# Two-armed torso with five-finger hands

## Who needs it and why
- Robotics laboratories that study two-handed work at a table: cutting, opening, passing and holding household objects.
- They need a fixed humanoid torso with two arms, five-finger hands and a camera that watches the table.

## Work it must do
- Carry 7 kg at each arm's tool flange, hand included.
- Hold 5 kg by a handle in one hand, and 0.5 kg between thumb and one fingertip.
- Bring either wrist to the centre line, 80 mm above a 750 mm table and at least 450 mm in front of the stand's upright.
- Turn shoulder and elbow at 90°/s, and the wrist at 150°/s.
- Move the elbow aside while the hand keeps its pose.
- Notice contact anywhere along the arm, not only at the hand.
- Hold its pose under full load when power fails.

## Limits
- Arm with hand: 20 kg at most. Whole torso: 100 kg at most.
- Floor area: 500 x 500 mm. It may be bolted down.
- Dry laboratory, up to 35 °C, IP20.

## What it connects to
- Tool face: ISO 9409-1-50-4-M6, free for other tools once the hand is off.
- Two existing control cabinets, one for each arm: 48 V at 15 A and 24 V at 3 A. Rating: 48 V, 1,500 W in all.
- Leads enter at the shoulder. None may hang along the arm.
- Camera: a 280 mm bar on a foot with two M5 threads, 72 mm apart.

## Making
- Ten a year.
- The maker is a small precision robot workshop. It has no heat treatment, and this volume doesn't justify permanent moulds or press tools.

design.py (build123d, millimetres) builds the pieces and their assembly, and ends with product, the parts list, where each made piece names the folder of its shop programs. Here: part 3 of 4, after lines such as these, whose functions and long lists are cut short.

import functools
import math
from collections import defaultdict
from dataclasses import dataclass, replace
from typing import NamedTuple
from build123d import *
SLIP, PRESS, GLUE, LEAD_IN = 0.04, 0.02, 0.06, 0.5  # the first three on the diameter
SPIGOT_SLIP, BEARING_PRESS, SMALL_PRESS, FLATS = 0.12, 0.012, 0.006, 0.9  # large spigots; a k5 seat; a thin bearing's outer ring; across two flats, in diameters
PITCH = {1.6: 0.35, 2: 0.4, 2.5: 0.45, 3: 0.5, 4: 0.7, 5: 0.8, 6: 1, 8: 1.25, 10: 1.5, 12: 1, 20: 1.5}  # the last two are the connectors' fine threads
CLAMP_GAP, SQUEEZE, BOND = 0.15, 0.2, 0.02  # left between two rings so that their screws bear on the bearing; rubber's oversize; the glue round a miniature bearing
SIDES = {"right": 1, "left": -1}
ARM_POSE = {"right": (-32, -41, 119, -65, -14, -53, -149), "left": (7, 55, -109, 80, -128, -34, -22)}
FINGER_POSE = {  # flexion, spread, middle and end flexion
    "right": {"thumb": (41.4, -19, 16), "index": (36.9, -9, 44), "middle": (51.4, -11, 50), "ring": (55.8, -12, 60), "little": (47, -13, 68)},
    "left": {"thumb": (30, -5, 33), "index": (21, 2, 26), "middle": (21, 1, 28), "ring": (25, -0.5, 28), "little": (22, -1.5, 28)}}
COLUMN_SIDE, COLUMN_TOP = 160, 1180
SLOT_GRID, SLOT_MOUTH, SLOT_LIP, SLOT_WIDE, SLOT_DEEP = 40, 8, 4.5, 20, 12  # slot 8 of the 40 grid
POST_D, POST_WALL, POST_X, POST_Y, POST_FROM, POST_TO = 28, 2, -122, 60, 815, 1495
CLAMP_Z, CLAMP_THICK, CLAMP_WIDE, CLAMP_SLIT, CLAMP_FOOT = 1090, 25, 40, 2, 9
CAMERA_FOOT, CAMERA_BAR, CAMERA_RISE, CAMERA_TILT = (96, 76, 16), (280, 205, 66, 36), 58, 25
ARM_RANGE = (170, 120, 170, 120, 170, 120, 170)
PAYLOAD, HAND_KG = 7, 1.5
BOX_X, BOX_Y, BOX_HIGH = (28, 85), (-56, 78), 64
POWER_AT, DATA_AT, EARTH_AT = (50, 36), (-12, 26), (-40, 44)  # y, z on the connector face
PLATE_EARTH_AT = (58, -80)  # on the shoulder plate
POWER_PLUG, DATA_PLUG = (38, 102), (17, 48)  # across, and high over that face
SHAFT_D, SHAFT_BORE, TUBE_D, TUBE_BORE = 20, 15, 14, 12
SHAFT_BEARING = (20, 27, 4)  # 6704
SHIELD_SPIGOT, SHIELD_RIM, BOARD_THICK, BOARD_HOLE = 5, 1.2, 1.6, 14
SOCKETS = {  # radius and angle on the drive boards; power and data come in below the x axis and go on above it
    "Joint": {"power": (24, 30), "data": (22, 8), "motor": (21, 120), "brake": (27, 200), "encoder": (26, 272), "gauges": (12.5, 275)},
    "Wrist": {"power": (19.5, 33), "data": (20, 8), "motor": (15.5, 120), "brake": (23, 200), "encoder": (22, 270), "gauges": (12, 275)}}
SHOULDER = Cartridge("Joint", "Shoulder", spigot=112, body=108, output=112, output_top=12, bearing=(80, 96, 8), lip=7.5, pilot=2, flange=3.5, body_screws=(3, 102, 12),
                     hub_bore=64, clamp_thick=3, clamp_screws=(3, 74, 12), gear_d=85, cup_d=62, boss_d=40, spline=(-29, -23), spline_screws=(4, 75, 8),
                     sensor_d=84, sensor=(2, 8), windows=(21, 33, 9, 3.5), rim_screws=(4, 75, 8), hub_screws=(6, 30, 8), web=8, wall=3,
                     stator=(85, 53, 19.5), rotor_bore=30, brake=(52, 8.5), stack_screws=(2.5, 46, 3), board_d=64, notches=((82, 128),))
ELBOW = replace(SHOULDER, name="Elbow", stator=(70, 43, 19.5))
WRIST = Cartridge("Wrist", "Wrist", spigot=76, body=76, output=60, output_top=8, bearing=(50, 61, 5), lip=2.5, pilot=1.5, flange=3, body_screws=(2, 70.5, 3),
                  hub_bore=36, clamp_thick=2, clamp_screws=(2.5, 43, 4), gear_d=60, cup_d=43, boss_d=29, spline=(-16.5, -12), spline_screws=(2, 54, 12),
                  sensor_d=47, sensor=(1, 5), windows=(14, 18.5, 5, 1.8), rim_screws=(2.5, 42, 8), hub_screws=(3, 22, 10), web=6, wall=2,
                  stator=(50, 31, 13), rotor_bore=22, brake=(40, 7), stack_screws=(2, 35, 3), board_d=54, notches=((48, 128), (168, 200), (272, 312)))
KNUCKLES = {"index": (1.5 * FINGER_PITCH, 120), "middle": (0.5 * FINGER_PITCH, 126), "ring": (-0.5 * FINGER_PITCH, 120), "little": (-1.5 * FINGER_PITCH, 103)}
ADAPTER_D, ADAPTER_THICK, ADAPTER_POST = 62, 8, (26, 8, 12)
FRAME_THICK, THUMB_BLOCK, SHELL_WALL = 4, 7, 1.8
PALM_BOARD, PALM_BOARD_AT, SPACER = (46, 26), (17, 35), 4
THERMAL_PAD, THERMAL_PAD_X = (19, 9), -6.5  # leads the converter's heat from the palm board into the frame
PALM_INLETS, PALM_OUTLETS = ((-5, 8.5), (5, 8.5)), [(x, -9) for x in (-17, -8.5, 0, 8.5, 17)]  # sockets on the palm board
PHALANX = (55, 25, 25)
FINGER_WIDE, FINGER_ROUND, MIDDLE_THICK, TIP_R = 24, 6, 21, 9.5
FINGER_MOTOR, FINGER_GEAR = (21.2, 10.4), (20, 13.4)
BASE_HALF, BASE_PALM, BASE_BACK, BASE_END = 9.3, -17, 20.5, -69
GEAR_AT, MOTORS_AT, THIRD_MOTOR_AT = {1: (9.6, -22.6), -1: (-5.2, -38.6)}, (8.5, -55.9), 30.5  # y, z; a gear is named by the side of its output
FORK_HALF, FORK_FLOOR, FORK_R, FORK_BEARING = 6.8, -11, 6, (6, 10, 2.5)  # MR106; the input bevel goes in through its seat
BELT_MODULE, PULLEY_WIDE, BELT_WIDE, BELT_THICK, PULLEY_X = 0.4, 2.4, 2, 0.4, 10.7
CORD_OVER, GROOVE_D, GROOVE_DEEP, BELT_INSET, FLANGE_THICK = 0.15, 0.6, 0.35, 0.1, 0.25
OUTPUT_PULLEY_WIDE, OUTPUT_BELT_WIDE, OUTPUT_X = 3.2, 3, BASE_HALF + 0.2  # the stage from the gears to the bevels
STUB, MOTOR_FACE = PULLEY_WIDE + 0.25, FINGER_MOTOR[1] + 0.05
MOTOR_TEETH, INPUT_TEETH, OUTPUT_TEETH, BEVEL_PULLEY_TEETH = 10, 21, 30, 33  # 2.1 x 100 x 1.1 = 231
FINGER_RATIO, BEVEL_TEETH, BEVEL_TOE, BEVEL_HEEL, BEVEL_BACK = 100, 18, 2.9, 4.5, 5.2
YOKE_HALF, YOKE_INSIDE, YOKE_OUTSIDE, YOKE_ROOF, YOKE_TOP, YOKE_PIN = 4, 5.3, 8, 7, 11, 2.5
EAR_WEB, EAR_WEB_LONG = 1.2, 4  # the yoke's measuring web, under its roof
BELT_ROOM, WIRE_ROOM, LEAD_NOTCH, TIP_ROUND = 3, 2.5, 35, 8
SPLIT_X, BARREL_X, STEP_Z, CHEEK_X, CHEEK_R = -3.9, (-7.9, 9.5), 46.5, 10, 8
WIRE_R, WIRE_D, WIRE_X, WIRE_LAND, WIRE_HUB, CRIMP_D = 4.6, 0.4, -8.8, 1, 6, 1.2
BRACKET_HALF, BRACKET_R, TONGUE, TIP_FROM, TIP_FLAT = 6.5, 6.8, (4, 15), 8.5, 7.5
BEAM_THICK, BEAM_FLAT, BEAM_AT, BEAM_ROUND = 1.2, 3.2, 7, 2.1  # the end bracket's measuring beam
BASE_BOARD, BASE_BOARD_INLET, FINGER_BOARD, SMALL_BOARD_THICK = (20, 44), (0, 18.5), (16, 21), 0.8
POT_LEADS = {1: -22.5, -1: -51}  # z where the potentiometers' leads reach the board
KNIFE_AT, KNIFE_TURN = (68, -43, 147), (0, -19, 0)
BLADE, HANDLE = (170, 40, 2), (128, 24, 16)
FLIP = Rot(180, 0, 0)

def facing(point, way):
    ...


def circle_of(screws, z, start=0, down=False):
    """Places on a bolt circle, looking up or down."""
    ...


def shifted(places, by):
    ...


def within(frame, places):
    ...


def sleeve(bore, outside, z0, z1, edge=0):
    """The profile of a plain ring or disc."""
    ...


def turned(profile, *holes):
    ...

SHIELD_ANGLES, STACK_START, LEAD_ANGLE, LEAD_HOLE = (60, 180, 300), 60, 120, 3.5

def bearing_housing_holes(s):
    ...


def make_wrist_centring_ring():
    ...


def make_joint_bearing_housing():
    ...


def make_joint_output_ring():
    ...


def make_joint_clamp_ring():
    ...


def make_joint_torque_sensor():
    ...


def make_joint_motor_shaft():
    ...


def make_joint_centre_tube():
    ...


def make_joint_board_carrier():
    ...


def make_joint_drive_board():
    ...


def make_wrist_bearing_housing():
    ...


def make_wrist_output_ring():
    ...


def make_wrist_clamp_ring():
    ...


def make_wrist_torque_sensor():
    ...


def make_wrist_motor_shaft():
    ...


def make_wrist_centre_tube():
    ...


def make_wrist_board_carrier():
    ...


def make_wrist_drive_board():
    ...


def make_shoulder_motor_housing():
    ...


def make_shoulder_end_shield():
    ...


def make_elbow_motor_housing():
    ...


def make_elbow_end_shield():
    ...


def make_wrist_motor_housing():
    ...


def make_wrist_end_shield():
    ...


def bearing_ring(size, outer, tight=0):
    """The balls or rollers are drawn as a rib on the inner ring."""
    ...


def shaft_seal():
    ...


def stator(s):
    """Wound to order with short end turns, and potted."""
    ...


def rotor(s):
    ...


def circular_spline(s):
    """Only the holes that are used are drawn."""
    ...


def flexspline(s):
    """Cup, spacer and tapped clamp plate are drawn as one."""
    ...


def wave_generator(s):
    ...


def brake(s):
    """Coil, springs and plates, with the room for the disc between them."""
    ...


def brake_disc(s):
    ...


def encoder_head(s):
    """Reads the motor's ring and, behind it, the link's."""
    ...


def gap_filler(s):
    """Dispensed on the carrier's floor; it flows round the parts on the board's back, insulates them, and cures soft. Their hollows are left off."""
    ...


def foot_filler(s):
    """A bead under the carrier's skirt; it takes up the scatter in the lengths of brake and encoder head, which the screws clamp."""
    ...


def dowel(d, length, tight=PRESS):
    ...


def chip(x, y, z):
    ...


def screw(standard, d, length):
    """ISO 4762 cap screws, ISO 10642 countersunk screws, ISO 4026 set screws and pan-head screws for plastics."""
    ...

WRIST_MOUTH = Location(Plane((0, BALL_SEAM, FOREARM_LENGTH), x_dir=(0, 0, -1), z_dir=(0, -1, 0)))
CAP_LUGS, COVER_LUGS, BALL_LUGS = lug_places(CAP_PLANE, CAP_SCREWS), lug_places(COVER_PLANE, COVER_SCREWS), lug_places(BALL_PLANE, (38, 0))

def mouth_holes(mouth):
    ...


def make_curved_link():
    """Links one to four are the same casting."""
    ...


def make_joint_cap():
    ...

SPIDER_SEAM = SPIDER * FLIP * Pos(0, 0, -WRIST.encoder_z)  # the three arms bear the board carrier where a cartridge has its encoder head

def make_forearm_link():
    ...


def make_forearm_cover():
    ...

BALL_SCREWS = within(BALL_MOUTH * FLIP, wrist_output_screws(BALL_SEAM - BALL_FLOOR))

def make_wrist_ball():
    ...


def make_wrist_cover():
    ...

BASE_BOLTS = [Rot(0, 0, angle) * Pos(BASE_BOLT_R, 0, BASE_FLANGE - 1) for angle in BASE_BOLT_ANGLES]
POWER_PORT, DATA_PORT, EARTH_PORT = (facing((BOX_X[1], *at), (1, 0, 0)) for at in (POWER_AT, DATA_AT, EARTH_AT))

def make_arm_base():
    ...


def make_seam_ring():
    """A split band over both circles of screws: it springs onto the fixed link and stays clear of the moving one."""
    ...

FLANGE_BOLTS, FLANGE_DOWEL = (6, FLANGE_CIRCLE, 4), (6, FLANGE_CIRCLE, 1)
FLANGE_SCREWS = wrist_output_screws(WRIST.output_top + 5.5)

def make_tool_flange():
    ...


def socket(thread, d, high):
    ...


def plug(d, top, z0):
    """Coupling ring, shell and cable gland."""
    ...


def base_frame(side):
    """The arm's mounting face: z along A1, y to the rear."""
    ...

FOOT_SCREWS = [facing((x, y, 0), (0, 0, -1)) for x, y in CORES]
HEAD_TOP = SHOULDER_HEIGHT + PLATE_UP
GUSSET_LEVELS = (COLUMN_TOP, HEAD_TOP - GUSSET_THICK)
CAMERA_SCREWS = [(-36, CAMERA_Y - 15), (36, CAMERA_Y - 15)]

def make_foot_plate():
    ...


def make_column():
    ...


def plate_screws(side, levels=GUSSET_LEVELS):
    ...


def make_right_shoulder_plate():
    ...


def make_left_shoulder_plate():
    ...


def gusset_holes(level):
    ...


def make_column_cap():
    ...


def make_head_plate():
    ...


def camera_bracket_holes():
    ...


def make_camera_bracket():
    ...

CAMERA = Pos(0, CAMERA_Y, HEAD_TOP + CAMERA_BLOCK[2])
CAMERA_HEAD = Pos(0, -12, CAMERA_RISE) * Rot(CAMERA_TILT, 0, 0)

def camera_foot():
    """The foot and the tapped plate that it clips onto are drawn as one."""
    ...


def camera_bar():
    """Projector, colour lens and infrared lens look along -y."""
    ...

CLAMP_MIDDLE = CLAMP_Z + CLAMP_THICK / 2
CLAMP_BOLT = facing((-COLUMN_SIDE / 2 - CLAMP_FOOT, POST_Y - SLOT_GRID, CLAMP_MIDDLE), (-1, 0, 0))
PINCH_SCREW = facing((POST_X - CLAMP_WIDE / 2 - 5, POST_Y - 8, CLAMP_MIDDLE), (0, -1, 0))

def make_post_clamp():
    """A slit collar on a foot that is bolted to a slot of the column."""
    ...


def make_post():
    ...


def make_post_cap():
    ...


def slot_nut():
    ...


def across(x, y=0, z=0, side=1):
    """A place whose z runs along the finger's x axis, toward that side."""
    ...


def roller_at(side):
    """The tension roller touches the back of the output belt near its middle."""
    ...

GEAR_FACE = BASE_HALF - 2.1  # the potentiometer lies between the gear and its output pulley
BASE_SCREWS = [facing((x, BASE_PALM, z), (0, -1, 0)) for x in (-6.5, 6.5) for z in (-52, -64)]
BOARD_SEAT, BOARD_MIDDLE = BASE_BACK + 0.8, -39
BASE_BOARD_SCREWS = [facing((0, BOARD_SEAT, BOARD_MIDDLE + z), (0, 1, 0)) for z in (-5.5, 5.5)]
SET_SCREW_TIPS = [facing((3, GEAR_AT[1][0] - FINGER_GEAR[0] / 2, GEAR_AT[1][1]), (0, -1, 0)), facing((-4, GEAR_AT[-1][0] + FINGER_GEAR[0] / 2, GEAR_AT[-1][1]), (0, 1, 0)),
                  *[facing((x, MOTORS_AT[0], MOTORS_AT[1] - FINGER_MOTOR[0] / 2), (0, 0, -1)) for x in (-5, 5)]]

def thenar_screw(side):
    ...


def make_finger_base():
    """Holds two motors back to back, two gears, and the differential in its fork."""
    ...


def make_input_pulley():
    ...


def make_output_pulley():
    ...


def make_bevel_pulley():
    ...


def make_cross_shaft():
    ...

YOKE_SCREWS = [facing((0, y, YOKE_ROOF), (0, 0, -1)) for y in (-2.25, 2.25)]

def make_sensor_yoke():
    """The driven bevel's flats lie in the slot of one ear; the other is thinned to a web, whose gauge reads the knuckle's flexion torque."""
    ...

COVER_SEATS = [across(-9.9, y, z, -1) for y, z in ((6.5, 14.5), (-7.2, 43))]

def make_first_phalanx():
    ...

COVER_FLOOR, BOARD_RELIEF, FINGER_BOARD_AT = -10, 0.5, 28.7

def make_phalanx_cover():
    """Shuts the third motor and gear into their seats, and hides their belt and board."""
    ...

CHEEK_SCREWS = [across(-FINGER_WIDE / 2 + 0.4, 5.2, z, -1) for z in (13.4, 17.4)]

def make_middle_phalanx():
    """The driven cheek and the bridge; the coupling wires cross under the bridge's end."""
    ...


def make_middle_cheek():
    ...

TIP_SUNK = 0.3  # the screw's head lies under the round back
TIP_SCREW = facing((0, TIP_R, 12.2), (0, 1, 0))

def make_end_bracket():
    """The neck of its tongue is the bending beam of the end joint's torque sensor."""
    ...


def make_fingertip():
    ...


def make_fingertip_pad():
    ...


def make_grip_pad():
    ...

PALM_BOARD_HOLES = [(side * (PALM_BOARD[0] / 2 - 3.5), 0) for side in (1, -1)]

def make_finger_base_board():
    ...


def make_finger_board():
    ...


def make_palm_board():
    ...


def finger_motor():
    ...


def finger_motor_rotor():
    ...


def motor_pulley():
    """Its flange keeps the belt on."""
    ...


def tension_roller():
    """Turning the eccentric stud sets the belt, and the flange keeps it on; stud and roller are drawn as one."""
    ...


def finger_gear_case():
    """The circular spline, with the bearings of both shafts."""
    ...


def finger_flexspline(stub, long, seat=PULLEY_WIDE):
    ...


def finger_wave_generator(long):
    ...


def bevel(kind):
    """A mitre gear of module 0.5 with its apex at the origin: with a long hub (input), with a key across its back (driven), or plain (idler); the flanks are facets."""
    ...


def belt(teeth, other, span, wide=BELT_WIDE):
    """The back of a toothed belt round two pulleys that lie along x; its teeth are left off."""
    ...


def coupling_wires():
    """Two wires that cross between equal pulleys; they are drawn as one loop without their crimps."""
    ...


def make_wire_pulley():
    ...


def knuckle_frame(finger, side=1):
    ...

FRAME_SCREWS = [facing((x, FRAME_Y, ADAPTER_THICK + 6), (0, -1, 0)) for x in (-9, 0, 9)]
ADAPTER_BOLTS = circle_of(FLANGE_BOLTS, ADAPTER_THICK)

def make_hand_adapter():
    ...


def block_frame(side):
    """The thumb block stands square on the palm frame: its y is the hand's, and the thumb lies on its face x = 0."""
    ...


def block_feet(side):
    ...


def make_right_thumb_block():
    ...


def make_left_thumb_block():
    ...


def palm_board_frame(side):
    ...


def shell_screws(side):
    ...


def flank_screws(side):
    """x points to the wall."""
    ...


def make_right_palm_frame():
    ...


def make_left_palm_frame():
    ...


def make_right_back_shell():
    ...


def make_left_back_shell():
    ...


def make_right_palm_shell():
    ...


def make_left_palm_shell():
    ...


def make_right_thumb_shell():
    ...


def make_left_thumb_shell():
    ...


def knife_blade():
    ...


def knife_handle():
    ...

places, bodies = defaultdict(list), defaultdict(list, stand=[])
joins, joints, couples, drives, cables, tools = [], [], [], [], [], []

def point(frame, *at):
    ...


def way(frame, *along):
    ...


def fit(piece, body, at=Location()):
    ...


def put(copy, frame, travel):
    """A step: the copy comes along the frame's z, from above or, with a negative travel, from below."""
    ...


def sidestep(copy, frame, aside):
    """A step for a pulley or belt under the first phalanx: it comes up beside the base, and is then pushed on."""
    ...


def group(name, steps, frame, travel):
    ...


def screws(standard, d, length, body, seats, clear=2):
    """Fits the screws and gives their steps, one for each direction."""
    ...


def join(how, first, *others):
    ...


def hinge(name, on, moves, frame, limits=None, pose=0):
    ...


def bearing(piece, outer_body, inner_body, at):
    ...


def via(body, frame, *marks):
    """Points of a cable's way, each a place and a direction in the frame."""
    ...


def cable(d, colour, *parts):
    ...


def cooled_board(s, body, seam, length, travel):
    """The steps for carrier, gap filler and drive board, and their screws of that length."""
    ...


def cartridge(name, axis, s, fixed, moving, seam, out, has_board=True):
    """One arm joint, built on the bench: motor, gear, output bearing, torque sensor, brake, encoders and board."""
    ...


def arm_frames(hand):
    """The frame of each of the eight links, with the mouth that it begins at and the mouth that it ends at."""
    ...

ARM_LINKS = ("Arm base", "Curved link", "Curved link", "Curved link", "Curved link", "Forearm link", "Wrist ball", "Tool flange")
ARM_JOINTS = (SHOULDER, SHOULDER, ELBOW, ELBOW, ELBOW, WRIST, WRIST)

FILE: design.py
def arm(hand):
    frames, body = arm_frames(hand), ["stand", *(f"{hand} link {k}" for k in range(1, 8))]
    links = [fit(piece, on, frame[0]) for piece, on, frame in zip(ARM_LINKS, body, frames)]
    base = frames[0][0]
    steps = [put(links[0], base, 30), *screws("ISO4762", 8, 20, "stand", within(base, BASE_BOLTS))]
    for kind, port in (("Power", base * POWER_PORT), ("Data", base * DATA_PORT)):
        steps += [put(fit(f"{kind} socket", "stand", port), port, 15), put(fit(f"{kind} plug", "stand", port), port, 10)]
    for port in within(base, (EARTH_PORT, Pos(*PLATE_EARTH_AT))):
        steps += [put(fit("Earth lug", "stand", port), port, 10), *screws("ISO4762", 4, 8, "stand", shifted([port], 1))]
    for k, s in enumerate(ARM_JOINTS):
        name, fixed, moving = f"{hand} A{k + 1}", body[k], body[k + 1]
        (before, _, end), (after, start, _) = frames[k:k + 2]
        seam, out = before * end, after * start * FLIP
        hinge(name, fixed, moving, seam * FLIP if k == 1 else seam, (-ARM_RANGE[k], ARM_RANGE[k]), ARM_POSE[hand][k])
        steps += cartridge(name, k, s, fixed, moving, seam, out, has_board=k != 5)
        if s is WRIST:
            steps += [*screws("ISO4762", 2.5, 16, fixed, within(seam, bearing_housing_holes(s)[0].at)), put(links[k + 1], seam, 12)]
            steps += screws("ISO10642", 3, 8, moving, within(after, BALL_SCREWS)) if k == 5 else screws("ISO4762", 3, 10, moving, within(after, FLANGE_SCREWS))
            continue
        steps += screws("ISO10642", 3, 8, fixed, within(before, mouth_holes(end).at))
        if k == 4:
            steps += group(f"{hand} forearm", [put(links[5], seam, 10), *cooled_board(WRIST, moving, after * SPIDER_SEAM, 10, 50)], seam, 20)
        else:
            steps.append(put(links[k + 1], seam, 20))
        band = fit("Seam ring", fixed, seam)
        join("clamp", links[k], band)
        steps += [*screws("ISO10642", 3, 8, moving, within(after, mouth_holes(start).at)), {"put": [band], "in_place": "opened"}]
    for k, piece, lugs in (*((k, "Joint cap", CAP_LUGS) for k in range(1, 5)), (5, "Forearm cover", COVER_LUGS), (6, "Wrist cover", BALL_LUGS)):
        seats = within(frames[k][0], shifted(lugs, 2))
        steps += [put(fit(piece, body[k], frames[k][0]), seats[0], 45), *screws("ISO4762", 3, 10, body[k], seats, 40)]
    tools.append({"on": links[7], "at": point(frames[7][0] * frames[7][2]), "payload_kg": PAYLOAD - HAND_KG})
    harness(hand, frames, body)
    return steps


def belt_drive(piece, body, frame, x, side, small, large):
    """A belt from the pulley at (y, z) small to the one at large, with its inner edge at x."""
    return fit(piece, body, frame * Location(Plane((x, *small), x_dir=(0, large[0] - small[0], large[1] - small[1]), z_dir=(side, 0, 0))))

def finger_train(name, body, frame, kind, motor_at, gear_at, belt_piece, output, joint, bent=0):
    """Flat motor, 2.1:1 belt and 100:1 gear; the motor's shaft points away from the gear's output."""
    side, spin, wave = round(way(gear_at)[0]), f"{name} rotor", f"{name} input"
    small, large = tuple(motor_at.position)[1:], tuple(gear_at.position)[1:]
    x = motor_at.position.X - side * (STUB - PULLEY_WIDE)
    motor = [fit("Finger motor", body, frame * motor_at), fit("Finger motor rotor", spin, frame * motor_at)]
    gear = [fit(f"{kind} gear {piece}", on, frame * gear_at * Rot(0, 0, bent * (on == output))) for piece, on in (("case", body), ("wave generator", wave), ("flexspline", output))]
    wheels = [fit("Motor pulley", spin, frame * across(x, *small, -side)), fit("Input pulley", wave, frame * across(x, *large, -side))]
    band = belt_drive(belt_piece, body, frame, x - side * BELT_INSET, -side, small, large)
    join("glue", motor[1], wheels[0])
    join("glue", gear[1], wheels[1])
    hinge(wave, body, wave, frame * gear_at)
    hinge(spin, body, spin, frame * motor_at * FLIP)
    couples.extend([{"follows": wave, "drive": joint, "ratio": -FINGER_RATIO, "between": gear[1:], "unit": True}, {"follows": spin, "drive": wave, "between": wheels, "belt": band}])
    return motor, gear, [put(copy, frame * motor_at, 6) for copy in (wheels[1], band, wheels[0])]


def finger(name, palm, knuckle, pose):
    """One finger module, built on the bench; gives its steps and its grip pad."""
    flex, spread, curl = pose
    cross = knuckle * Rot(flex, 0, 0)
    first = cross * Rot(0, spread, 0)
    middle = first * Pos(0, 0, PHALANX[0]) * Rot(curl, 0, 0)
    end = middle * Pos(0, 0, PHALANX[1]) * Rot(curl, 0, 0)
    carrier, one, two, three, idle = (f"{name} {part}" for part in ("cross", "phalanx 1", "phalanx 2", "phalanx 3", "idler"))
    f1, f2, f3, f4 = (f"{name} F{k}" for k in (1, 2, 3, 4))
    back, front = (Location(Plane((0, 0, 0), x_dir=(0, 0, 1), z_dir=(0, side, 0))) for side in (1, -1))
    hinge(f1, palm, carrier, knuckle * across(0), (0, 90), flex)
    hinge(f2, carrier, one, cross * back, (-20, 20), spread)
    hinge(f3, one, two, middle * across(0), (0, 90), curl)
    hinge(f4, two, three, end * across(0), (0, 90), curl)
    hinge(idle, carrier, idle, cross * front)

    # first phalanx with the third drive
    housing, lid, yoke = (fit(piece, one, first) for piece in ("First phalanx", "Phalanx cover", "Sensor yoke"))
    board, grip = fit("Finger board", one, first * across(COVER_FLOOR, 0, FINGER_BOARD_AT)), fit("Grip pad", one, first * Pos(0, -FINGER_WIDE / 2, 29) * Rot(90, 0, 0))
    yoke_gauge = fit("Strain gauge", one, first * Pos(0, EAR_WEB - YOKE_OUTSIDE, YOKE_ROOF - EAR_WEB_LONG / 2) * Rot(-90, 0, 0))
    motor, gear, belting = finger_train(f"{name} C", one, first, "Phalanx", across(SPLIT_X, 0, THIRD_MOTOR_AT, -1), across(BARREL_X[1], 0, PHALANX[0]), "Phalanx belt", two, f3, curl)
    drives.append({"joint": f3, "by": motor, "rated": 0.5, "peak": 0.8, "speed": 360})
    fixed_pulley, end_pulley = fit("Wire pulley", one, first * across(WIRE_X, 0, PHALANX[0], -1)), fit("Wire pulley", three, end * across(WIRE_X, side=-1))
    side_on = first * across(0)
    upper = [put(housing, side_on, 10), put(yoke, first, -20), *[screws("ISO10642", 2, 8, one, [first * at])[0] for at in YOKE_SCREWS], put(yoke_gauge, side_on, -12),
             put(motor, side_on, -16), put(gear, side_on, -20), *belting,
             *group(f"{name} cover", [put(lid, side_on, 10), put(board, side_on, 10)], side_on, -8), *screws("ISO4762", 1.6, 10, one, within(first, COVER_SEATS)),
             put(grip, first * front, 5), put(fixed_pulley, side_on, -8)]

    # middle and end phalanx
    link, cheek, wires = fit("Middle phalanx", two, middle), fit("Middle cheek", two, middle), fit("Coupling wires", two, middle * across(WIRE_X) * Rot(0, 0, 90))
    couples.append({"follows": f4, "drive": f3, "between": [end_pulley, fixed_pulley], "belt": wires})
    hall = fit("Hall sensor", two, middle * across(CHEEK_X, 0, PHALANX[1] - 5.9, -1))
    bracket, tip, shaft = fit("End bracket", three, end), fit("Fingertip", three, end), fit("End shaft", three, end * across(-FINGER_WIDE / 2))
    magnet, tip_pad = fit("Hall magnet", three, end * across(BRACKET_HALF)), fit("Fingertip pad", three, end * Pos(0, -TIP_FLAT, 14.5) * Rot(90, 0, 0))
    tip_gauge = fit("Strain gauge", three, end * Pos(0, -BEAM_THICK / 2, BEAM_AT) * Rot(90, 0, 0))
    pivot = bearing("Middle bearing", two, one, middle * across(-FINGER_WIDE / 2))
    ends = [bearing("End bearing", two, three, end * across(side * CHEEK_X, side=side)) for side in (1, -1)]
    join("glue", lid, board, fixed_pulley)
    join("glue", housing, grip, motor[0], gear[0])
    join("glue", yoke, yoke_gauge)
    join("glue", link, hall, gear[2], ends[0][0])
    join("glue", bracket, magnet, tip_gauge, end_pulley, shaft)
    join("glue", tip, tip_pad)
    join("glue", cheek, pivot[0], ends[1][0])
    upper += [*group(f"{name} middle", [put(link, side_on, 10), put(ends[0], side_on, 5), put(hall, side_on, -25)], side_on, 25),
              *group(f"{name} tip", [put(bracket, side_on, 10), put(shaft, side_on, 22), put(end_pulley, side_on, -8), put(magnet, side_on, 8), put(tip_gauge, end * front, 8), put(tip, end, 10),
                                     *screws("ISO10642", 2, 10, three, shifted([end * TIP_SCREW], -TIP_SUNK)), put(tip_pad, end * front, 5)], side_on, -26),
              {"put": [wires], "in_place": "wound"},
              *group(f"{name} cheek", [put(cheek, side_on, 5), put(pivot, side_on, 5), put(ends[1], side_on, 5)], side_on, -6), *screws("ISO10642", 1.6, 5, two, within(middle, CHEEK_SCREWS))]

    # differential
    driven, pin = fit("Driven bevel", one, first * back), fit("Yoke pin", one, first * back * Pos(0, 0, -YOKE_OUTSIDE))
    idler, spider = fit("Idler bevel", idle, cross * front * Rot(0, 0, spread)), fit("Cross shaft", carrier, cross * across(0))
    join("press", pin, yoke, driven)
    upper += [put(driven, first, -14), put(idler, first, -14), put(spider, cross * across(0), 22), put(pin, first * front, 20)]
    base, side_on = fit("Finger base", palm, knuckle), knuckle * across(0)
    steps = [put(base, side_on, 10), *group(f"{name} phalanges", upper, knuckle, 20)]

    # the two base drives
    for side, tag, joint, other in ((1, "A", f1, f2), (-1, "B", f2, f1)):
        wheel, output, face = f"{name} {tag} bevel", f"{name} {tag} output", knuckle * across(0, side=side)
        gear_at = across(side * GEAR_FACE, *GEAR_AT[side], side)
        hinge(wheel, carrier, wheel, face)
        hinge(output, palm, output, knuckle * gear_at)
        bevel_at = cross * across(0, side=side) * Rot(0, 0, -spread)
        mitre, race = fit("Input bevel", wheel, bevel_at), bearing("Fork bearing", palm, wheel, face * Pos(0, 0, FORK_HALF))
        wheels = [fit("Output pulley", output, knuckle * across(side * OUTPUT_X, *GEAR_AT[side], side)), fit("Bevel pulley", wheel, bevel_at * Pos(0, 0, OUTPUT_X))]
        band = belt_drive(f"Output belt {tag}", palm, knuckle, side * (OUTPUT_X + BELT_INSET), side, GEAR_AT[side], (0, 0))
        couples.extend([{"follows": wheel, "drive": f2, "ratio": -1, "between": [mitre, driven]}, {"follows": output, "drive": wheel, "between": wheels, "belt": band}])
        if side > 0:
            couples.append({"follows": idle, "drive": wheel, "ratio": -1, "between": [idler, mitre]})
        motor, gear, belting = finger_train(f"{name} {tag}", palm, knuckle, "Base", across(-side * MOTOR_FACE, *MOTORS_AT, -side), gear_at, f"Motor belt {tag}", output, output)
        drives.append({"joint": joint, "by": motor, "rated": 1.05, "peak": 1.7, "speed": 360, "with": other})
        pot = [fit("Potentiometer", palm, knuckle * gear_at), fit("Potentiometer wiper", output, knuckle * gear_at)]
        roller = fit("Tension roller", palm, knuckle * roller_at(side))
        join("glue", base, race[0])
        join("press", base, roller)
        join("glue", mitre, wheels[1])
        join("glue", gear[2], wheels[0], pot[1])
        join("glue", gear[0], pot[0])
        steps[3:3] = [put(mitre, face, 14), put(race, face, 8), put(gear, face, 28), put(pot, face, 8), put(motor, face, -14)]
        steps += [*belting, put(wheels[0], face, 6), sidestep(wheels[1], face, knuckle), sidestep(band, face, knuckle), put(roller, face, 8)]
    steps += [*screws("ISO4026", 2, 4, palm, within(knuckle, shifted(SET_SCREW_TIPS[:2], 4))), *screws("ISO4026", 2, 2.5, palm, within(knuckle, shifted(SET_SCREW_TIPS[2:], 2.5))),
              put(fit("Finger base board", palm, knuckle * Pos(0, BOARD_SEAT, BOARD_MIDDLE) * Rot(-90, 0, 0)), knuckle * back, 5),
              *screws("ISO4762", 1.6, 4, palm, within(knuckle, shifted(BASE_BOARD_SCREWS, SMALL_BOARD_THICK)))]
    finger_leads(palm, one, two, three, knuckle, first, middle, end)
    return steps, grip


def hand_of(hand):
    side, palm, title = SIDES[hand], f"{hand} link 7", hand.capitalize()
    link, _, face = arm_frames(hand)[7]
    wrist = link * face
    back = wrist * Rot(-90, 0, 0)
    adapter, dowel = fit("Hand adapter", palm, wrist), fit("Flange dowel", palm, wrist * circle_of(FLANGE_DOWEL, -6, 45)[0])
    join("glue", adapter, dowel)  # it only slips into the flange, and comes off with the hand
    frame = fit(f"{title} palm frame", palm, wrist)
    fingers, grips = [put(frame, back, 10)], {}
    for name in FINGER_POSE[hand]:
        knuckle = wrist * knuckle_frame(name, side)
        module, grips[name] = finger(f"{hand} {name}", palm, knuckle, FINGER_POSE[hand][name])
        if name == "thumb":
            thumb = [*module, put(fit(f"{title} thumb shell", palm, wrist), knuckle, -80), *screws("ISO4762", 2, 6, palm, [knuckle * thenar_screw(side) * Pos(0, 0, 2)]),
                     put(fit(f"{title} thumb block", palm, wrist * block_frame(side)), back, 45), *screws("ISO10642", 2, 12, palm, within(knuckle, shifted(BASE_SCREWS, THUMB_BLOCK)), 10)]
        else:
            fingers[1:1] = [*group(f"{hand} {name}", module, wrist, 90), *screws("ISO10642", 2, 8, palm, within(knuckle, shifted(BASE_SCREWS, FRAME_THICK)))]
    board = wrist * palm_board_frame(side)
    pad = fit("Thermal pad", palm, board * Pos(THERMAL_PAD_X, 0, -SPACER))
    join("glue", frame, pad)
    palm_leads(palm, wrist, side)
    steps = [*group(f"{hand} adapter", [put(adapter, wrist, 10), put(dowel, wrist, -10)], wrist, 15), *screws("ISO10642", 6, 16, palm, within(wrist, ADAPTER_BOLTS)),
             *group(f"{hand} fingers", fingers, wrist, 20), *screws("ISO4762", 4, 10, palm, within(wrist, FRAME_SCREWS)), put(fit(f"{title} palm shell", palm, wrist), back, -15),
             *group(f"{hand} thumb", thumb, back, -20), *screws("ISO10642", 3, 8, palm, within(wrist * block_frame(side), shifted(block_feet(side), FRAME_THICK))),
             put([fit("Board spacer", palm, board * Pos(*at, -SPACER)) for at in PALM_BOARD_HOLES], back, 45), put(pad, back, 45), put(fit("Palm board", palm, board), back, 45),
             *screws("ISO4762", 2, 8, palm, [board * Pos(*at, BOARD_THICK) for at in PALM_BOARD_HOLES]), put(fit(f"{title} back shell", palm, wrist), back, 50),
             *screws("TAPPING", 2.9, 13, palm, within(wrist, shifted(shell_screws(side), 2))), *screws("TAPPING", 2.2, 6.5, palm, within(wrist, flank_screws(side)))]
    if side > 0:
        knife = wrist * Pos(*KNIFE_AT) * Rot(*KNIFE_TURN)
        handle = fit("Knife handle", palm, knife)
        steps.append(put([handle, fit("Knife blade", palm, knife)], knife * across(0), HANDLE[0] + 20))
    return steps


def stand():
    up, side_on = Location(), across(0, side=-1)
    steps = [*group("column", [put(fit("Column", "stand"), up, 10), put(fit("Foot plate", "stand"), up, -20), *screws("ISO10642", 10, 35, "stand", FOOT_SCREWS)], up, 20),
             put(fit("Slot nut", "stand", Pos(SLOT_LIP - COLUMN_SIDE / 2, POST_Y - SLOT_GRID, CLAMP_MIDDLE) * Rot(0, -90, 0)), up, 100),
             put(fit("Column cap", "stand"), up, 20), *screws("ISO4762", 10, 40, "stand", gusset_holes(COLUMN_TOP)[1].at)]
    for hand, side in SIDES.items():
        steps += [put(fit(f"{hand.capitalize()} shoulder plate", "stand", base_frame(side)), up, 60), *screws("ISO10642", 6, 30, "stand", within(base_frame(side), plate_screws(side, GUSSET_LEVELS[:1])))]
    steps += [*group("head", [put(fit("Head plate", "stand"), up, 10), put(fit("Camera bracket", "stand"), up, 10), *screws("ISO4762", 6, 30, "stand", camera_bracket_holes()[0].at),
                              put([fit("Camera foot", "stand", CAMERA), fit("Depth camera", "stand", CAMERA * CAMERA_HEAD)], up, 10),
                              *screws("ISO4762", 5, 55, "stand", [Pos(x, y, HEAD_TOP) * FLIP for x, y in CAMERA_SCREWS])], up, 40),
              *screws("ISO10642", 6, 30, "stand", [base_frame(side) * at for side in SIDES.values() for at in plate_screws(side, GUSSET_LEVELS[1:])])]
    clamp, pole, cap = fit("Post clamp", "stand"), fit("Post", "stand", Pos(POST_X, POST_Y, POST_FROM)), fit("Post cap", "stand", Pos(POST_X, POST_Y, POST_TO))
    join("clamp", pole, clamp)
    join("glue", pole, cap)
    return steps, [put(clamp, side_on, 20), *screws("ISO4762", 8, 20, "stand", [CLAMP_BOLT]), put(pole, up, -POST_TO + CLAMP_Z - 10), *screws("ISO4762", 5, 16, "stand", [PINCH_SCREW]), put(cap, up, 25)]


# ================================================================ cables
LEAD_COLOURS, TUBE_LANES = ("red", "orange"), (-2.2, 2.2)  # power and data


def lead_d(s, lead):
    return ((3, 1.6) if s is WRIST else (4, 2))[lead]


def socket_at(s, name, side=1):
    """Where a lead plugs into a drive board, in the cartridge's frame."""
    r, angle = SOCKETS[s.family][name]
    return r * math.cos(math.radians(angle)), side * r * math.sin(math.radians(angle))


def over_the_edge(s, name, d, fixed, seam, start):
    """A lead from behind the board round its edge into its socket."""
    (r, angle), top = SOCKETS[s.family][name], s.board_z - BOARD_THICK
    edge, high = max(s.board_d / 2 + d, r + 6.4 * d), top - 5
    return via(fixed, seam * Rot(0, 0, angle), start, (edge, 0, s.board_z, 0, 0, -1), (edge, 0, high, 0, 0, -1), ((edge + r) / 2, 0, high - (edge - r) / 2, -1, 0, 0), (r, 0, high, 0, 0, 1), (r, 0, top, 0, 0, 1))


def motor_lead(s, d, fixed, seam):
    """Through the end shield, part way round the brake to where the link has room, and over the board's edge."""
    (r, angle), top, edge = SOCKETS[s.family]["motor"], s.board_z - BOARD_THICK, s.board_d / 2 + d
    marks = [(LEAD_ANGLE, s.lead_r, s.stator_z, 0, 0, -1), (LEAD_ANGLE, s.lead_r, s.shield_z, 0, 0, -1), (angle - 28, edge - 2, (s.shield_z + s.board_z) / 2, 0.2, -1, 0), (angle - 55, edge, s.board_z, 0, 0, -1),
             (angle - 55, edge, top - 7, 0, 0, -1), (angle - 35, 0.9 * (edge + r) / 2, top - 18, -0.5, 1, 0), (angle, r, top - 9, 0, 0, 1), (angle, r, top, 0, 0, 1)]
    return [via(fixed, seam * Rot(0, 0, turned_by), (radius, 0, *rest))[0] for turned_by, radius, *rest in marks]


def joint_leads(s, fixed, moving, seam, out, has_board):
    """Motor, brake, encoder head and torque gauges to the joint's board."""
    top, spoke, lead = s.board_z - BOARD_THICK, sum(s.windows[:2]) / 2, seam * Rot(0, 0, LEAD_ANGLE)
    gap = out * Rot(0, 0, 180 / s.hub_screws[2])
    gauge = [*via(moving, out, (spoke, 1, s.sensor[1] + 0.5, -0.3, 1, 0.1)), *via(moving, gap, (s.hub_screws[1] / 2, 0, s.sensor[1] + 1.5, -1, 0, 0), (4.8, 0, s.sensor[1] - 2.5, 0, 0, -1)),
             *via(fixed, seam, (0, -4.8, s.encoder_z - 0.5, 0, 0, -1))]
    if has_board:
        phases = 1.6 if s is WRIST else 2.6
        cable(phases, "black", motor_lead(s, phases, fixed, seam))
        cable(1, "blue", over_the_edge(s, "brake", 1, fixed, seam, (s.brake[0] / 2, 0, s.brake_z + 2, 1, 0, 0)))
        cable(0.8, "grey", over_the_edge(s, "encoder", 0.8, fixed, seam, (s.stack_screws[1] / 2 + 2.5, 0, s.encoder_z + 3, 1, 0, 0)))
        (x, y), r = socket_at(s, "gauges"), (SOCKETS[s.family]["gauges"][0] - 4.8) / 2
        cable(0.8, "yellow", gauge, via(fixed, seam, (0, -4.8, top - 5, 0, 0, -1), (x / 2, y / 2 - 2.4, top - 5 - r, x, y + 4.8, 0), (x, y, top - 5, 0, 0, 1), (x, y, top, 0, 0, 1)))
        return
    forearm, side = seam * WRIST_MOUTH.inverse(), s.brake[0] / 2

    def down(x, name):
        """The board of A6 lies at the forearm's other end; the lead goes through its middle and turns back into the socket."""
        u, v = socket_at(s, name)
        a, b, bow = u / 4, v / 4, top - 1
        return [*via(fixed, forearm, (x, 72, 135, 0, -1, -2), (x, 38, 80, 0, -1, -1.4)),
                *via(fixed, forearm * SPIDER_SEAM, (a, b, s.encoder_z + 4, 0, 0, -1), (a, b, bow, 0, 0, -1), ((a + u) / 2, (b + v) / 2, bow - math.hypot(u - a, v - b) / 2, u, v, 0), (u, v, bow, 0, 0, 1), (u, v, top, 0, 0, 1))]

    cable(1.6, "black", via(fixed, lead, (s.lead_r, 0, s.stator_z, 0, 0, -1), (s.lead_r, 0, s.shield_z, 0, 0, -1)),
          *(via(fixed, seam * Rot(0, 0, angle), (23, 0, s.shield_z - 7, 0, -1, 0)) for angle in (LEAD_ANGLE - 20, 65)), down(12, "motor"))
    cable(1, "blue", via(fixed, seam * Rot(0, 0, -25), (side, 0, s.brake_z + 2, 1, 0, 0)), down(-12, "brake"))
    cable(1, "grey", via(fixed, seam * Rot(0, 0, -15), (side, 0, s.encoder_z + 3, 1, 0, 0.3)), down(-9, "encoder"))
    cable(0.8, "yellow", gauge, via(fixed, seam, (4, -5, s.encoder_z - 4, 1, 0, 0), (21, -6, s.encoder_z - 1.5, 1, 0, 0.35)), down(-6, "gauges"))


def harness(hand, frames, body):
    """Power and data from the base's sockets from board to board, through each centre tube, and on to the palm."""
    side = SIDES[hand]
    for k, s in enumerate(ARM_JOINTS):
        joint_leads(s, body[k], body[k + 1], frames[k][0] * frames[k][2], frames[k + 1][0] * frames[k + 1][1] * FLIP, k != 5)
    for lead, (colour, lane, port) in enumerate(zip(LEAD_COLOURS, TUBE_LANES, (POWER_PORT, DATA_PORT))):
        run = via("stand", frames[0][0] * port, (0, 0, -2, 0, 0, -1), (0, 0, -10, 0, 0, -1))
        for k, s in enumerate(ARM_JOINTS):
            link, seam, out, top = frames[k][0], frames[k][0] * frames[k][2], frames[k + 1][0] * frames[k + 1][1] * FLIP, s.board_z - BOARD_THICK
            (x, y), (u, v) = (socket_at(s, ("power", "data")[lead], end) for end in (-1, 1))
            if k == 5:
                board = link * SPIDER_SEAM * Pos(0, 0, top)
                cable(lead_d(s, lead), colour, run, via(body[k], board, (x / 2, y / 2, -6, x, y, 0), (x, y, 0, x, y, 30)))
                run = [*via(body[k], board, (u, v, 0, -u, -v, -30), (u / 2, v / 2, -5, -u, -v, 0), (lane, 0, 3, 0, 0, 1)), *via(body[k], link, (lane, 50, 90, 0, 1, 1.8), (lane, 80, 140, 0, 1, 1.7)),
                       *via(body[k], seam, (21, lane, s.encoder_z - 2, -1, 0, -0.38), (7, lane, s.encoder_z - 5.5, -1, 0, 0), (-3, lane, s.encoder_z + 4.5, 0, 0, 1))]
            else:
                approach = {0: [(52, 30 - 42 * lead, top - 6, -1, lead - 1, -0.4), (x + 10, y + 9 - 12 * lead, top - 16, -1, 1.2 * lead - 0.9, 0)],
                            1: [(115, y, -42, -1, 0, -0.75), (x + 21, y, top - 11.5, -1, 0, -0.5), (x + 13.5, y, top - 13.5, -1, 0, 0)],
                            2: [(42, y / 2, -165, 0.2, 0, 1), (40, y, -120, -0.4, 0, 1)], 6: [(-24, lane, top - 8, 1, 0, -0.8), (x - 12, y, top - 14, 1, 0, 0)]}[{3: 1, 4: 2}.get(k, k)]
                cable(lead_d(s, lead), colour, run, via(body[k], seam, *approach, (x, y, top, 0, 0, 1)))
                run = via(body[k], seam, (u, v, top, 0, 0, -1), (u, v, top - 3, 0, 0, -1), ((u + lane) / 2, v / 2, top - 3 - math.hypot(u - lane, v) / 2, lane - u, -v, 0), (lane, 0, top - 3, 0, 0, 1))
            run += via(body[k + 1], out, (2.5, lane, s.sensor[1], 0, 0, 1) if k == 5 else (lane, 0, s.sensor[1] + 2, 0, 0, 1))
        wrist = frames[7][0] * frames[7][2]
        x, y = PALM_INLETS[lead]
        cable(lead_d(WRIST, lead), colour, run, via(body[7], wrist, (-lane, 0, ADAPTER_THICK, 0, 0, 1)),
              via(body[7], wrist * palm_board_frame(side), (x + side * 2, y - 10, 21, -0.3 * side, 1, 0), (x, y, 11, 0, 0, -1), (x, y, BOARD_THICK, 0, 0, -1)))


def palm_leads(palm, wrist, side):
    """From the palm board to each finger base board."""
    top, z = BOARD_SEAT + SMALL_BOARD_THICK, BOARD_MIDDLE - BASE_BOARD_INLET[1]
    ways = {"thumb": [(40, -2, 26, 1, 0, 0), (46, -12, 26, 0, -1, 0), (47, -28, 21, 0.3, -1, -0.3)], "index": [], "middle": [], "ring": [], "little": [(-20, 18, 29, -1, 0.6, 0.3)]}
    for (name, marks), outlet in zip(ways.items(), PALM_OUTLETS[::side]):
        cable(1.2, "black", via(palm, wrist * palm_board_frame(side), (*outlet, BOARD_THICK, 0, 0, 1)), via(palm, wrist, *[(side * x, y, z, side * u, v, w) for x, y, z, u, v, w in marks]),
              via(palm, wrist * knuckle_frame(name, side), (0, top + 4.5, z - 11, 0, 0.3, 1), (0, top + 5, z - 4.5, 0, 0, 1), (0, top, z, 0, -1, 0)))


def finger_leads(palm, one, two, three, knuckle, first, middle, end):
    """Flexible circuits, which carry the Hall sensors' tracks beside the phases; each is given by its thickness."""
    edge, board, lane = BOARD_SEAT + SMALL_BOARD_THICK / 2, COVER_FLOOR + SMALL_BOARD_THICK, SPLIT_X - BELT_ROOM / 2
    for side in (1, -1):
        face, flank, (y, z), to = side * (MOTOR_FACE + 0.2), side * (BASE_HALF + 0.16), GEAR_AT[side], POT_LEADS[side]
        for k in (-1, 0, 1):
            cable(0.3, "orange", via(palm, knuckle, (face, MOTORS_AT[0] + 7, MOTORS_AT[1] + k, 0, 1, 0), (face, edge, MOTORS_AT[1] + k, 0, 1, 0)))
        cable(0.3, "orange", via(palm, knuckle, (flank, y + 6.5, z, 0, 1, 0), (flank, BASE_BACK - 3, (z + to) / 2, 0, 8, to - z), (face, edge, to, 0, 1, 0)))
    for z in (THIRD_MOTOR_AT + k for k in (-1, 0, 1)):
        cable(0.3, "orange", via(one, first, (SPLIT_X, 6.5, z, -1, 0, 0), (board, 6.5, z, -1, 0, 0)))
    cable(0.5, "orange", via(palm, knuckle, (-6, edge + 0.7, -19, 0, 0, 1), (lane, 12, -8.5, 0, -1, 0.3)), via(one, first, (-YOKE_HALF - 0.45, 6.5, 0, 0, -0.2, 1), (lane, 0, 13, 0, 0, 1), (lane, 0, 18, 0, 0, 1), (board, 0, 22, -1, 0, 0)))
    web = EAR_WEB - YOKE_OUTSIDE + 0.2
    cable(0.3, "orange", via(one, first, (-2.25, web, 4.3, -1, 0, 0), (-YOKE_HALF, web, 4.3, -1, 0, 0), (-YOKE_HALF - 0.9, -YOKE_OUTSIDE, 4.6, 0, -1, 0.4), (-3.6, -YOKE_OUTSIDE - 1, 8, 0, 0, 1),
                             (-YOKE_HALF - 0.8, -6.5, YOKE_TOP - 0.4, -0.2, 1, 0.1), (lane, -1.6, 13, 0, 0, 1), (lane, -2, 18, 0, 0, 1), (board, -3, 22, -1, 0, 0)))
    cable(0.3, "orange", via(three, end, (2.25, -BEAM_THICK / 2 - 0.2, BEAM_AT, 1, 0, 0), (BRACKET_HALF + 0.6, -3, BEAM_AT - 1, 0.2, -1, -0.5), (BRACKET_HALF + 1, -6.3, 0, 0, 0, -1)),
          via(two, middle, (CHEEK_X - 1.3, -1, PHALANX[1] - 5.9, 0, 1, 0)))
    cable(0.3, "orange", via(two, middle, (CHEEK_X - 1.2, -1, PHALANX[1] - 6.2, -0.3, -1, -0.3), (5, -9.5, 14.5, -1, -0.1, -0.8)),
          via(one, first, (-2, -13.5, 57, -0.5, 0, -1), (lane, -13.5, LEAD_NOTCH + 2.5, 0, 0, -1), (lane, -11, LEAD_NOTCH, 0, 1, 0), (board, -5, LEAD_NOTCH, -1, 0, 0)))


TIE = facing((-188, 105, 812), (0.18, 0, 1))


def outer_leads():
    """To the cabinets: the right arm's leads loop over the head and hang behind the post, the left arm's hang beside the column."""
    floor, right, left = Location(), base_frame(1), base_frame(-1)
    hanging = lambda y, d: [*via("stand", floor, (20, 104 + y, 1440, 0, 0.1, -1), (-50, 105 + y, 1170, -0.6, 0, -1), (-128, 105 + y, 1055, -0.6, 0, -1)),
                            ["stand", point(Pos(0, y, 0) * TIE), way(TIE, 0, 0, -1)], *via("stand", floor, (-228, 110 + y, 400, -0.03, 0, -1), (-235 + y, 420, d / 2, 0, 1, 0))]
    cable(12, "dark grey", via("stand", right * POWER_PORT, (0, 0, POWER_PLUG[1], 0, 0, 1)), via("stand", floor, (-45, 35, 1606, 1, 0.3, 0)), hanging(0, 12))
    cable(5, "grey", via("stand", right * DATA_PORT, (0, 0, DATA_PLUG[1], 0, 0, 1)), via("stand", floor, (-72, -20, 1560, 0.2, 0.3, 1), (-20, 25, 1598, 1, 1, 0)), hanging(-9, 5))
    cable(4, "black", via("stand", CAMERA * CAMERA_HEAD, (0, CAMERA_BAR[2] / 2, 0, 0, 1, 0)), via("stand", floor, (8, 50, 1565, 0.1, 1, -0.2)), hanging(8.5, 4))
    cable(2, "black", via("stand", CAMERA, (0, 13, CAMERA_FOOT[2], 0, 0, 1)), via("stand", CAMERA * CAMERA_HEAD, (0, 19, -CAMERA_BAR[3] / 2, 0, 0.4, 1)))  # to the tilt motor
    for d, port, plug_size, x in ((12, POWER_PORT, POWER_PLUG, 124), (5, DATA_PORT, DATA_PLUG, 112)):
        cable(d, "dark grey", via("stand", left * port, (0, 0, plug_size[1], 0, 0, 1)), via("stand", floor, (x - 10, 10, 1100, 0.05, 0.2, -1), (x - 20, 100, 500, 0, 0.1, -1), (x - 20, 420, d / 2, 0, 1, 0)))
    for base in (right, left):
        (y, z), (u, v) = EARTH_AT, PLATE_EARTH_AT
        cable(7, "#b4c83c", via("stand", base, (BOX_X[1] + 3, y - 6, z, 0, -1, 0), (BOX_X[1] - 19, y - 28, z, -1, -0.1, -0.2), (u - 16, v + 6, 22, 0, -0.2, -1), (u - 8, v, 3, 1, -0.3, -1)))
    return [{"put": [fit("Cable tie", "stand", TIE)], "in_place": "tied"}]


def lay_out():
    """Places every copy and gives the order of assembly."""
    first, last = stand()
    return [*first, *(step for hand in SIDES for step in (*arm(hand), *hand_of(hand))), *last, *outer_leads()]


def copies(piece, shape):
    return [at * shape for at in places[piece]]


def made(name, material, finish, **more):
    return {name: {"folder": name.lower().replace(" ", "_"), "material": material, "finish": finish, **more}}


def bought(name, grams, finish, **more):
    return {"bought": name, "grams": grams, "finish": finish, **more}


def threads(holes):
    return [{"male": False, "d": holes.d, "pitch": PITCH[holes.d], "from": point(at), "to": point(at, 0, 0, -holes.depth)} for at in holes.at]


def stud(d):
    return [{"male": True, "d": d, "pitch": PITCH[d], "from": [0, 0, 0], "to": [0, 0, -8]}]


def pose(right=(), left=(), grasp=0, spread=0):
    move = {f"{hand} A{k + 1}": angle for hand, angles in (("right", right), ("left", left)) for k, angle in enumerate(angles)}
    for k, name in enumerate(KNUCKLES):
        move |= {f"left {name} F1": grasp, f"left {name} F2": spread * (k - 1.5), f"left {name} F3": 0.6 * grasp}
    return move | {"left thumb F1": min(grasp, -grasp / 4), "left thumb F3": -abs(grasp) / 2}


BLUE, SILVER = "#1f5fb4 paint", "#d4d0c4 paint"
GAP_FILLER = "thermal gap filler 3.5 W/mK, two-part, cures in place"

if __name__ == "__main__":
    order = lay_out()
    assembly = Compound(children=[
        *copies("Foot plate", make_foot_plate()),  # Foot plate
        *copies("Column", make_column()),  # Column
        *copies("Column cap", make_column_cap()),  # Column cap
        *copies("Head plate", make_head_plate()),  # Head plate
        *copies("Right shoulder plate", make_right_shoulder_plate()),  # Right shoulder plate
        *copies("Left shoulder plate", make_left_shoulder_plate()),  # Left shoulder plate
        *copies("Post clamp", make_post_clamp()),  # Post clamp
        *copies("Post cap", make_post_cap()),  # Post cap
        *copies("Post", make_post()),  # Post
        *copies("Camera bracket", make_camera_bracket()),  # Camera bracket
        *copies("Arm base", make_arm_base()),  # Arm base
        *copies("Curved link", make_curved_link()),  # Curved link
        *copies("Forearm link", make_forearm_link()),  # Forearm link
        *copies("Wrist ball", make_wrist_ball()),  # Wrist ball
        *copies("Joint cap", make_joint_cap()),  # Joint cap
        *copies("Forearm cover", make_forearm_cover()),  # Forearm cover
        *copies("Wrist cover", make_wrist_cover()),  # Wrist cover
        *copies("Seam ring", make_seam_ring()),  # Seam ring
        *copies("Tool flange", make_tool_flange()),  # Tool flange
        *copies("Joint bearing housing", make_joint_bearing_housing()),  # Joint bearing housing
        *copies("Joint output ring", make_joint_output_ring()),  # Joint output ring
        *copies("Joint clamp ring", make_joint_clamp_ring()),  # Joint clamp ring
        *copies("Joint torque sensor", make_joint_torque_sensor()),  # Joint torque sensor
        *copies("Joint motor shaft", make_joint_motor_shaft()),  # Joint motor shaft
        *copies("Joint centre tube", make_joint_centre_tube()),  # Joint centre tube
        *copies("Joint board carrier", make_joint_board_carrier()),  # Joint board carrier
        *copies("Joint drive board", make_joint_drive_board()),  # Joint drive board
        *copies("Wrist bearing housing", make_wrist_bearing_housing()),  # Wrist bearing housing
        *copies("Wrist output ring", make_wrist_output_ring()),  # Wrist output ring
        *copies("Wrist clamp ring", make_wrist_clamp_ring()),  # Wrist clamp ring
        *copies("Wrist torque sensor", make_wrist_torque_sensor()),  # Wrist torque sensor
        *copies("Wrist motor shaft", make_wrist_motor_shaft()),  # Wrist motor shaft
        *copies("Wrist centre tube", make_wrist_centre_tube()),  # Wrist centre tube
        *copies("Wrist board carrier", make_wrist_board_carrier()),  # Wrist board carrier

        *copies("Wrist drive board", make_wrist_drive_board()),  # Wrist drive board
        *copies("Shoulder motor housing", make_shoulder_motor_housing()),  # Shoulder motor housing
        *copies("Shoulder end shield", make_shoulder_end_shield()),  # Shoulder end shield
        *copies("Elbow motor housing", make_elbow_motor_housing()),  # Elbow motor housing
        *copies("Elbow end shield", make_elbow_end_shield()),  # Elbow end shield
        *copies("Wrist motor housing", make_wrist_motor_housing()),  # Wrist motor housing
        *copies("Wrist end shield", make_wrist_end_shield()),  # Wrist end shield
        *copies("Wrist centring ring", make_wrist_centring_ring()),  # Wrist centring ring
        *copies("Hand adapter", make_hand_adapter()),  # Hand adapter
        *copies("Right palm frame", make_right_palm_frame()),  # Right palm frame
        *copies("Right thumb block", make_right_thumb_block()),  # Right thumb block
        *copies("Right back shell", make_right_back_shell()),  # Right back shell
        *copies("Right palm shell", make_right_palm_shell()),  # Right palm shell
        *copies("Right thumb shell", make_right_thumb_shell()),  # Right thumb shell
        *copies("Left palm frame", make_left_palm_frame()),  # Left palm frame
        *copies("Left thumb block", make_left_thumb_block()),  # Left thumb block
        *copies("Left back shell", make_left_back_shell()),  # Left back shell
        *copies("Left palm shell", make_left_palm_shell()),  # Left palm shell
        *copies("Left thumb shell", make_left_thumb_shell()),  # Left thumb shell
        *copies("Finger base", make_finger_base()),  # Finger base
        *copies("Sensor yoke", make_sensor_yoke()),  # Sensor yoke
        *copies("First phalanx", make_first_phalanx()),  # First phalanx
        *copies("Phalanx cover", make_phalanx_cover()),  # Phalanx cover
        *copies("Middle phalanx", make_middle_phalanx()),  # Middle phalanx
        *copies("Middle cheek", make_middle_cheek()),  # Middle cheek
        *copies("End bracket", make_end_bracket()),  # End bracket
        *copies("Fingertip", make_fingertip()),  # Fingertip
        *copies("Input pulley", make_input_pulley()),  # Input pulley
        *copies("Output pulley", make_output_pulley()),  # Output pulley
        *copies("Bevel pulley", make_bevel_pulley()),  # Bevel pulley
        *copies("Wire pulley", make_wire_pulley()),  # Wire pulley
        *copies("Cross shaft", make_cross_shaft()),  # Cross shaft
        *copies("Fingertip pad", make_fingertip_pad()),  # Fingertip pad
        *copies("Grip pad", make_grip_pad()),  # Grip pad
        *copies("Palm board", make_palm_board()),  # Palm board
        *copies("Finger base board", make_finger_base_board()),  # Finger base board
        *copies("Finger board", make_finger_board()),  # Finger board
        *copies("Joint cross-roller outer ring", bearing_ring(SHOULDER.bearing, True)),  # Joint cross-roller outer ring
        *copies("Joint cross-roller inner ring", bearing_ring(SHOULDER.bearing, False)),  # Joint cross-roller inner ring
        *copies("Joint brake", brake(SHOULDER)),  # Joint brake
        *copies("Joint brake disc", brake_disc(SHOULDER)),  # Joint brake disc
        *copies("Joint encoder head", encoder_head(SHOULDER)),  # Joint encoder head
        *copies("Joint gap filler", gap_filler(SHOULDER)),  # Joint gap filler
        *copies("Joint foot filler", foot_filler(SHOULDER)),  # Joint foot filler
        *copies("Wrist cross-roller outer ring", bearing_ring(WRIST.bearing, True)),  # Wrist cross-roller outer ring
        *copies("Wrist cross-roller inner ring", bearing_ring(WRIST.bearing, False)),  # Wrist cross-roller inner ring
        *copies("Wrist brake", brake(WRIST)),  # Wrist brake
        *copies("Wrist brake disc", brake_disc(WRIST)),  # Wrist brake disc
        *copies("Wrist encoder head", encoder_head(WRIST)),  # Wrist encoder head
        *copies("Wrist gap filler", gap_filler(WRIST)),  # Wrist gap filler
        *copies("Wrist foot filler", foot_filler(WRIST)),  # Wrist foot filler
        *copies("Shoulder stator", stator(SHOULDER)),  # Shoulder stator
        *copies("Shoulder rotor", rotor(SHOULDER)),  # Shoulder rotor
        *copies("Elbow stator", stator(ELBOW)),  # Elbow stator
        *copies("Elbow rotor", rotor(ELBOW)),  # Elbow rotor
        *copies("Wrist stator", stator(WRIST)),  # Wrist stator
        *copies("Wrist rotor", rotor(WRIST)),  # Wrist rotor
        *copies("Joint circular spline", circular_spline(SHOULDER)),  # Joint circular spline
        *copies("Joint flexspline", flexspline(SHOULDER)),  # Joint flexspline
        *copies("Joint wave generator", wave_generator(SHOULDER)),  # Joint wave generator
        *copies("Forearm circular spline", circular_spline(SHOULDER)),  # Forearm circular spline
        *copies("Forearm flexspline", flexspline(SHOULDER)),  # Forearm flexspline
        *copies("Forearm wave generator", wave_generator(SHOULDER)),  # Forearm wave generator
        *copies("Wrist circular spline", circular_spline(WRIST)),  # Wrist circular spline
        *copies("Wrist flexspline", flexspline(WRIST)),  # Wrist flexspline
        *copies("Wrist wave generator", wave_generator(WRIST)),  # Wrist wave generator
        *copies("Shaft bearing outer ring", bearing_ring(SHAFT_BEARING, True, SMALL_PRESS)),  # Shaft bearing outer ring
        *copies("Shaft bearing inner ring", bearing_ring(SHAFT_BEARING, False)),  # Shaft bearing inner ring
        *copies("Fork bearing outer ring", bearing_ring(FORK_BEARING, True, -BOND)),  # Fork bearing outer ring
        *copies("Fork bearing inner ring", bearing_ring(FORK_BEARING, False)),  # Fork bearing inner ring
        *copies("Middle bearing outer ring", bearing_ring((5, 8, 2), True, -BOND)),  # Middle bearing outer ring
        *copies("Middle bearing inner ring", bearing_ring((5, 8, 2), False)),  # Middle bearing inner ring
        *copies("End bearing outer ring", bearing_ring((3, 6, 2), True, -BOND)),  # End bearing outer ring
        *copies("End bearing inner ring", bearing_ring((3, 6, 2), False)),  # End bearing inner ring
        *copies("Shaft seal", shaft_seal()),  # Shaft seal
        *copies("Motor encoder ring", turned(sleeve(SHAFT_D + GLUE, 28, 0, 1.7))),  # Motor encoder ring
        *copies("Link encoder ring", turned(sleeve(TUBE_D, 28, 0, 1.7))),  # Link encoder ring
        *copies("Strain gauge", chip(4.5, 3, 0.3)),  # Strain gauge
        *copies("Power socket", socket(20, 28, 10)),  # Power socket
        *copies("Power plug", plug(*POWER_PLUG, 10)),  # Power plug
        *copies("Data socket", socket(12, 17, 6)),  # Data socket
        *copies("Data plug", plug(*DATA_PLUG, 6)),  # Data plug
        *copies("Earth lug", turned(sleeve(4.3, 13, 0, 1))),  # Earth lug
        *copies("Camera foot", camera_foot()),  # Camera foot
        *copies("Depth camera", camera_bar()),  # Depth camera
        *copies("Slot nut", slot_nut()),  # Slot nut
        *copies("Flange dowel", dowel(6, 12, -BOND)),  # Flange dowel
        *copies("End shaft", dowel(3, FINGER_WIDE, -BOND)),  # End shaft
        *copies("Yoke pin", dowel(YOKE_PIN, 2 * YOKE_OUTSIDE)),  # Yoke pin
        *copies("Finger motor", finger_motor()),  # Finger motor
        *copies("Finger motor rotor", finger_motor_rotor()),  # Finger motor rotor
        *copies("Base gear case", finger_gear_case()),  # Base gear case
        *copies("Base gear flexspline", finger_flexspline(4, OUTPUT_X + OUTPUT_PULLEY_WIDE - GEAR_FACE, OUTPUT_PULLEY_WIDE)),  # Base gear flexspline
        *copies("Base gear wave generator", finger_wave_generator(PULLEY_X + PULLEY_WIDE + GEAR_FACE - FINGER_GEAR[1])),  # Base gear wave generator
        *copies("Phalanx gear case", finger_gear_case()),  # Phalanx gear case
        *copies("Phalanx gear flexspline", finger_flexspline(8, FINGER_WIDE / 2 - BARREL_X[1])),  # Phalanx gear flexspline
        *copies("Phalanx gear wave generator", finger_wave_generator(STUB)),  # Phalanx gear wave generator
        *copies("Input bevel", bevel("input")),  # Input bevel
        *copies("Driven bevel", bevel("driven")),  # Driven bevel
        *copies("Idler bevel", bevel("idler")),  # Idler bevel
        *copies("Motor belt A", belt(MOTOR_TEETH, INPUT_TEETH, math.dist(MOTORS_AT, GEAR_AT[1]))),  # Motor belt A
        *copies("Output belt A", belt(OUTPUT_TEETH, BEVEL_PULLEY_TEETH, math.hypot(*GEAR_AT[1]), OUTPUT_BELT_WIDE)),  # Output belt A
        *copies("Motor belt B", belt(MOTOR_TEETH, INPUT_TEETH, math.dist(MOTORS_AT, GEAR_AT[-1]))),  # Motor belt B
        *copies("Output belt B", belt(OUTPUT_TEETH, BEVEL_PULLEY_TEETH, math.hypot(*GEAR_AT[-1]), OUTPUT_BELT_WIDE)),  # Output belt B
        *copies("Phalanx belt", belt(MOTOR_TEETH, INPUT_TEETH, PHALANX[0] - THIRD_MOTOR_AT)),  # Phalanx belt
        *copies("Coupling wires", coupling_wires()),  # Coupling wires
        *copies("Motor pulley", motor_pulley()),  # Motor pulley
        *copies("Tension roller", tension_roller()),  # Tension roller
        *copies("Potentiometer", turned(sleeve(8.2, 14, 0, 1.9))),  # Potentiometer
        *copies("Potentiometer wiper", turned(sleeve(4, 8.1, 0.1, 1.9))),  # Potentiometer wiper
        *copies("Hall sensor", chip(3, 1.6, 1.2)),  # Hall sensor
        *copies("Hall magnet", turned(sleeve(3.1, 9, 0, 3.3))),  # Hall magnet
        *copies("Board spacer", turned(sleeve(2.2, 4, 0, SPACER))),  # Board spacer
        *copies("Thermal pad", chip(*THERMAL_PAD, SPACER)),  # Thermal pad
        *copies("Knife handle", knife_handle()),  # Knife handle
        *copies("Knife blade", knife_blade()),  # Knife blade
        *copies("Cable tie", turned(sleeve(23, 27, -11, 11))),  # Cable tie
        *copies("Lead grommet", turned(sleeve(2.7, LEAD_HOLE + SQUEEZE, -SHIELD_SPIGOT - SHIELD_RIM, 0))),  # Lead grommet
        *copies("Cap screw M1.6x4", screw("ISO4762", 1.6, 4)),  # Cap screw M1.6x4
        *copies("Cap screw M1.6x10", screw("ISO4762", 1.6, 10)),  # Cap screw M1.6x10
        *copies("Cap screw M2x6", screw("ISO4762", 2, 6)),  # Cap screw M2x6
        *copies("Cap screw M2x8", screw("ISO4762", 2, 8)),  # Cap screw M2x8
        *copies("Cap screw M2x10", screw("ISO4762", 2, 10)),  # Cap screw M2x10
        *copies("Cap screw M2x16", screw("ISO4762", 2, 16)),  # Cap screw M2x16
        *copies("Cap screw M2x20", screw("ISO4762", 2, 20)),  # Cap screw M2x20
        *copies("Cap screw M2.5x8", screw("ISO4762", 2.5, 8)),  # Cap screw M2.5x8
        *copies("Cap screw M2.5x16", screw("ISO4762", 2.5, 16)),  # Cap screw M2.5x16
        *copies("Cap screw M2.5x22", screw("ISO4762", 2.5, 22)),  # Cap screw M2.5x22
        *copies("Cap screw M3x8", screw("ISO4762", 3, 8)),  # Cap screw M3x8
        *copies("Cap screw M3x10", screw("ISO4762", 3, 10)),  # Cap screw M3x10
        *copies("Cap screw M4x8", screw("ISO4762", 4, 8)),  # Cap screw M4x8
        *copies("Cap screw M4x10", screw("ISO4762", 4, 10)),  # Cap screw M4x10
        *copies("Cap screw M4x12", screw("ISO4762", 4, 12)),  # Cap screw M4x12
        *copies("Cap screw M5x16", screw("ISO4762", 5, 16)),  # Cap screw M5x16
        *copies("Cap screw M5x55", screw("ISO4762", 5, 55)),  # Cap screw M5x55
        *copies("Cap screw M6x12", screw("ISO4762", 6, 12)),  # Cap screw M6x12
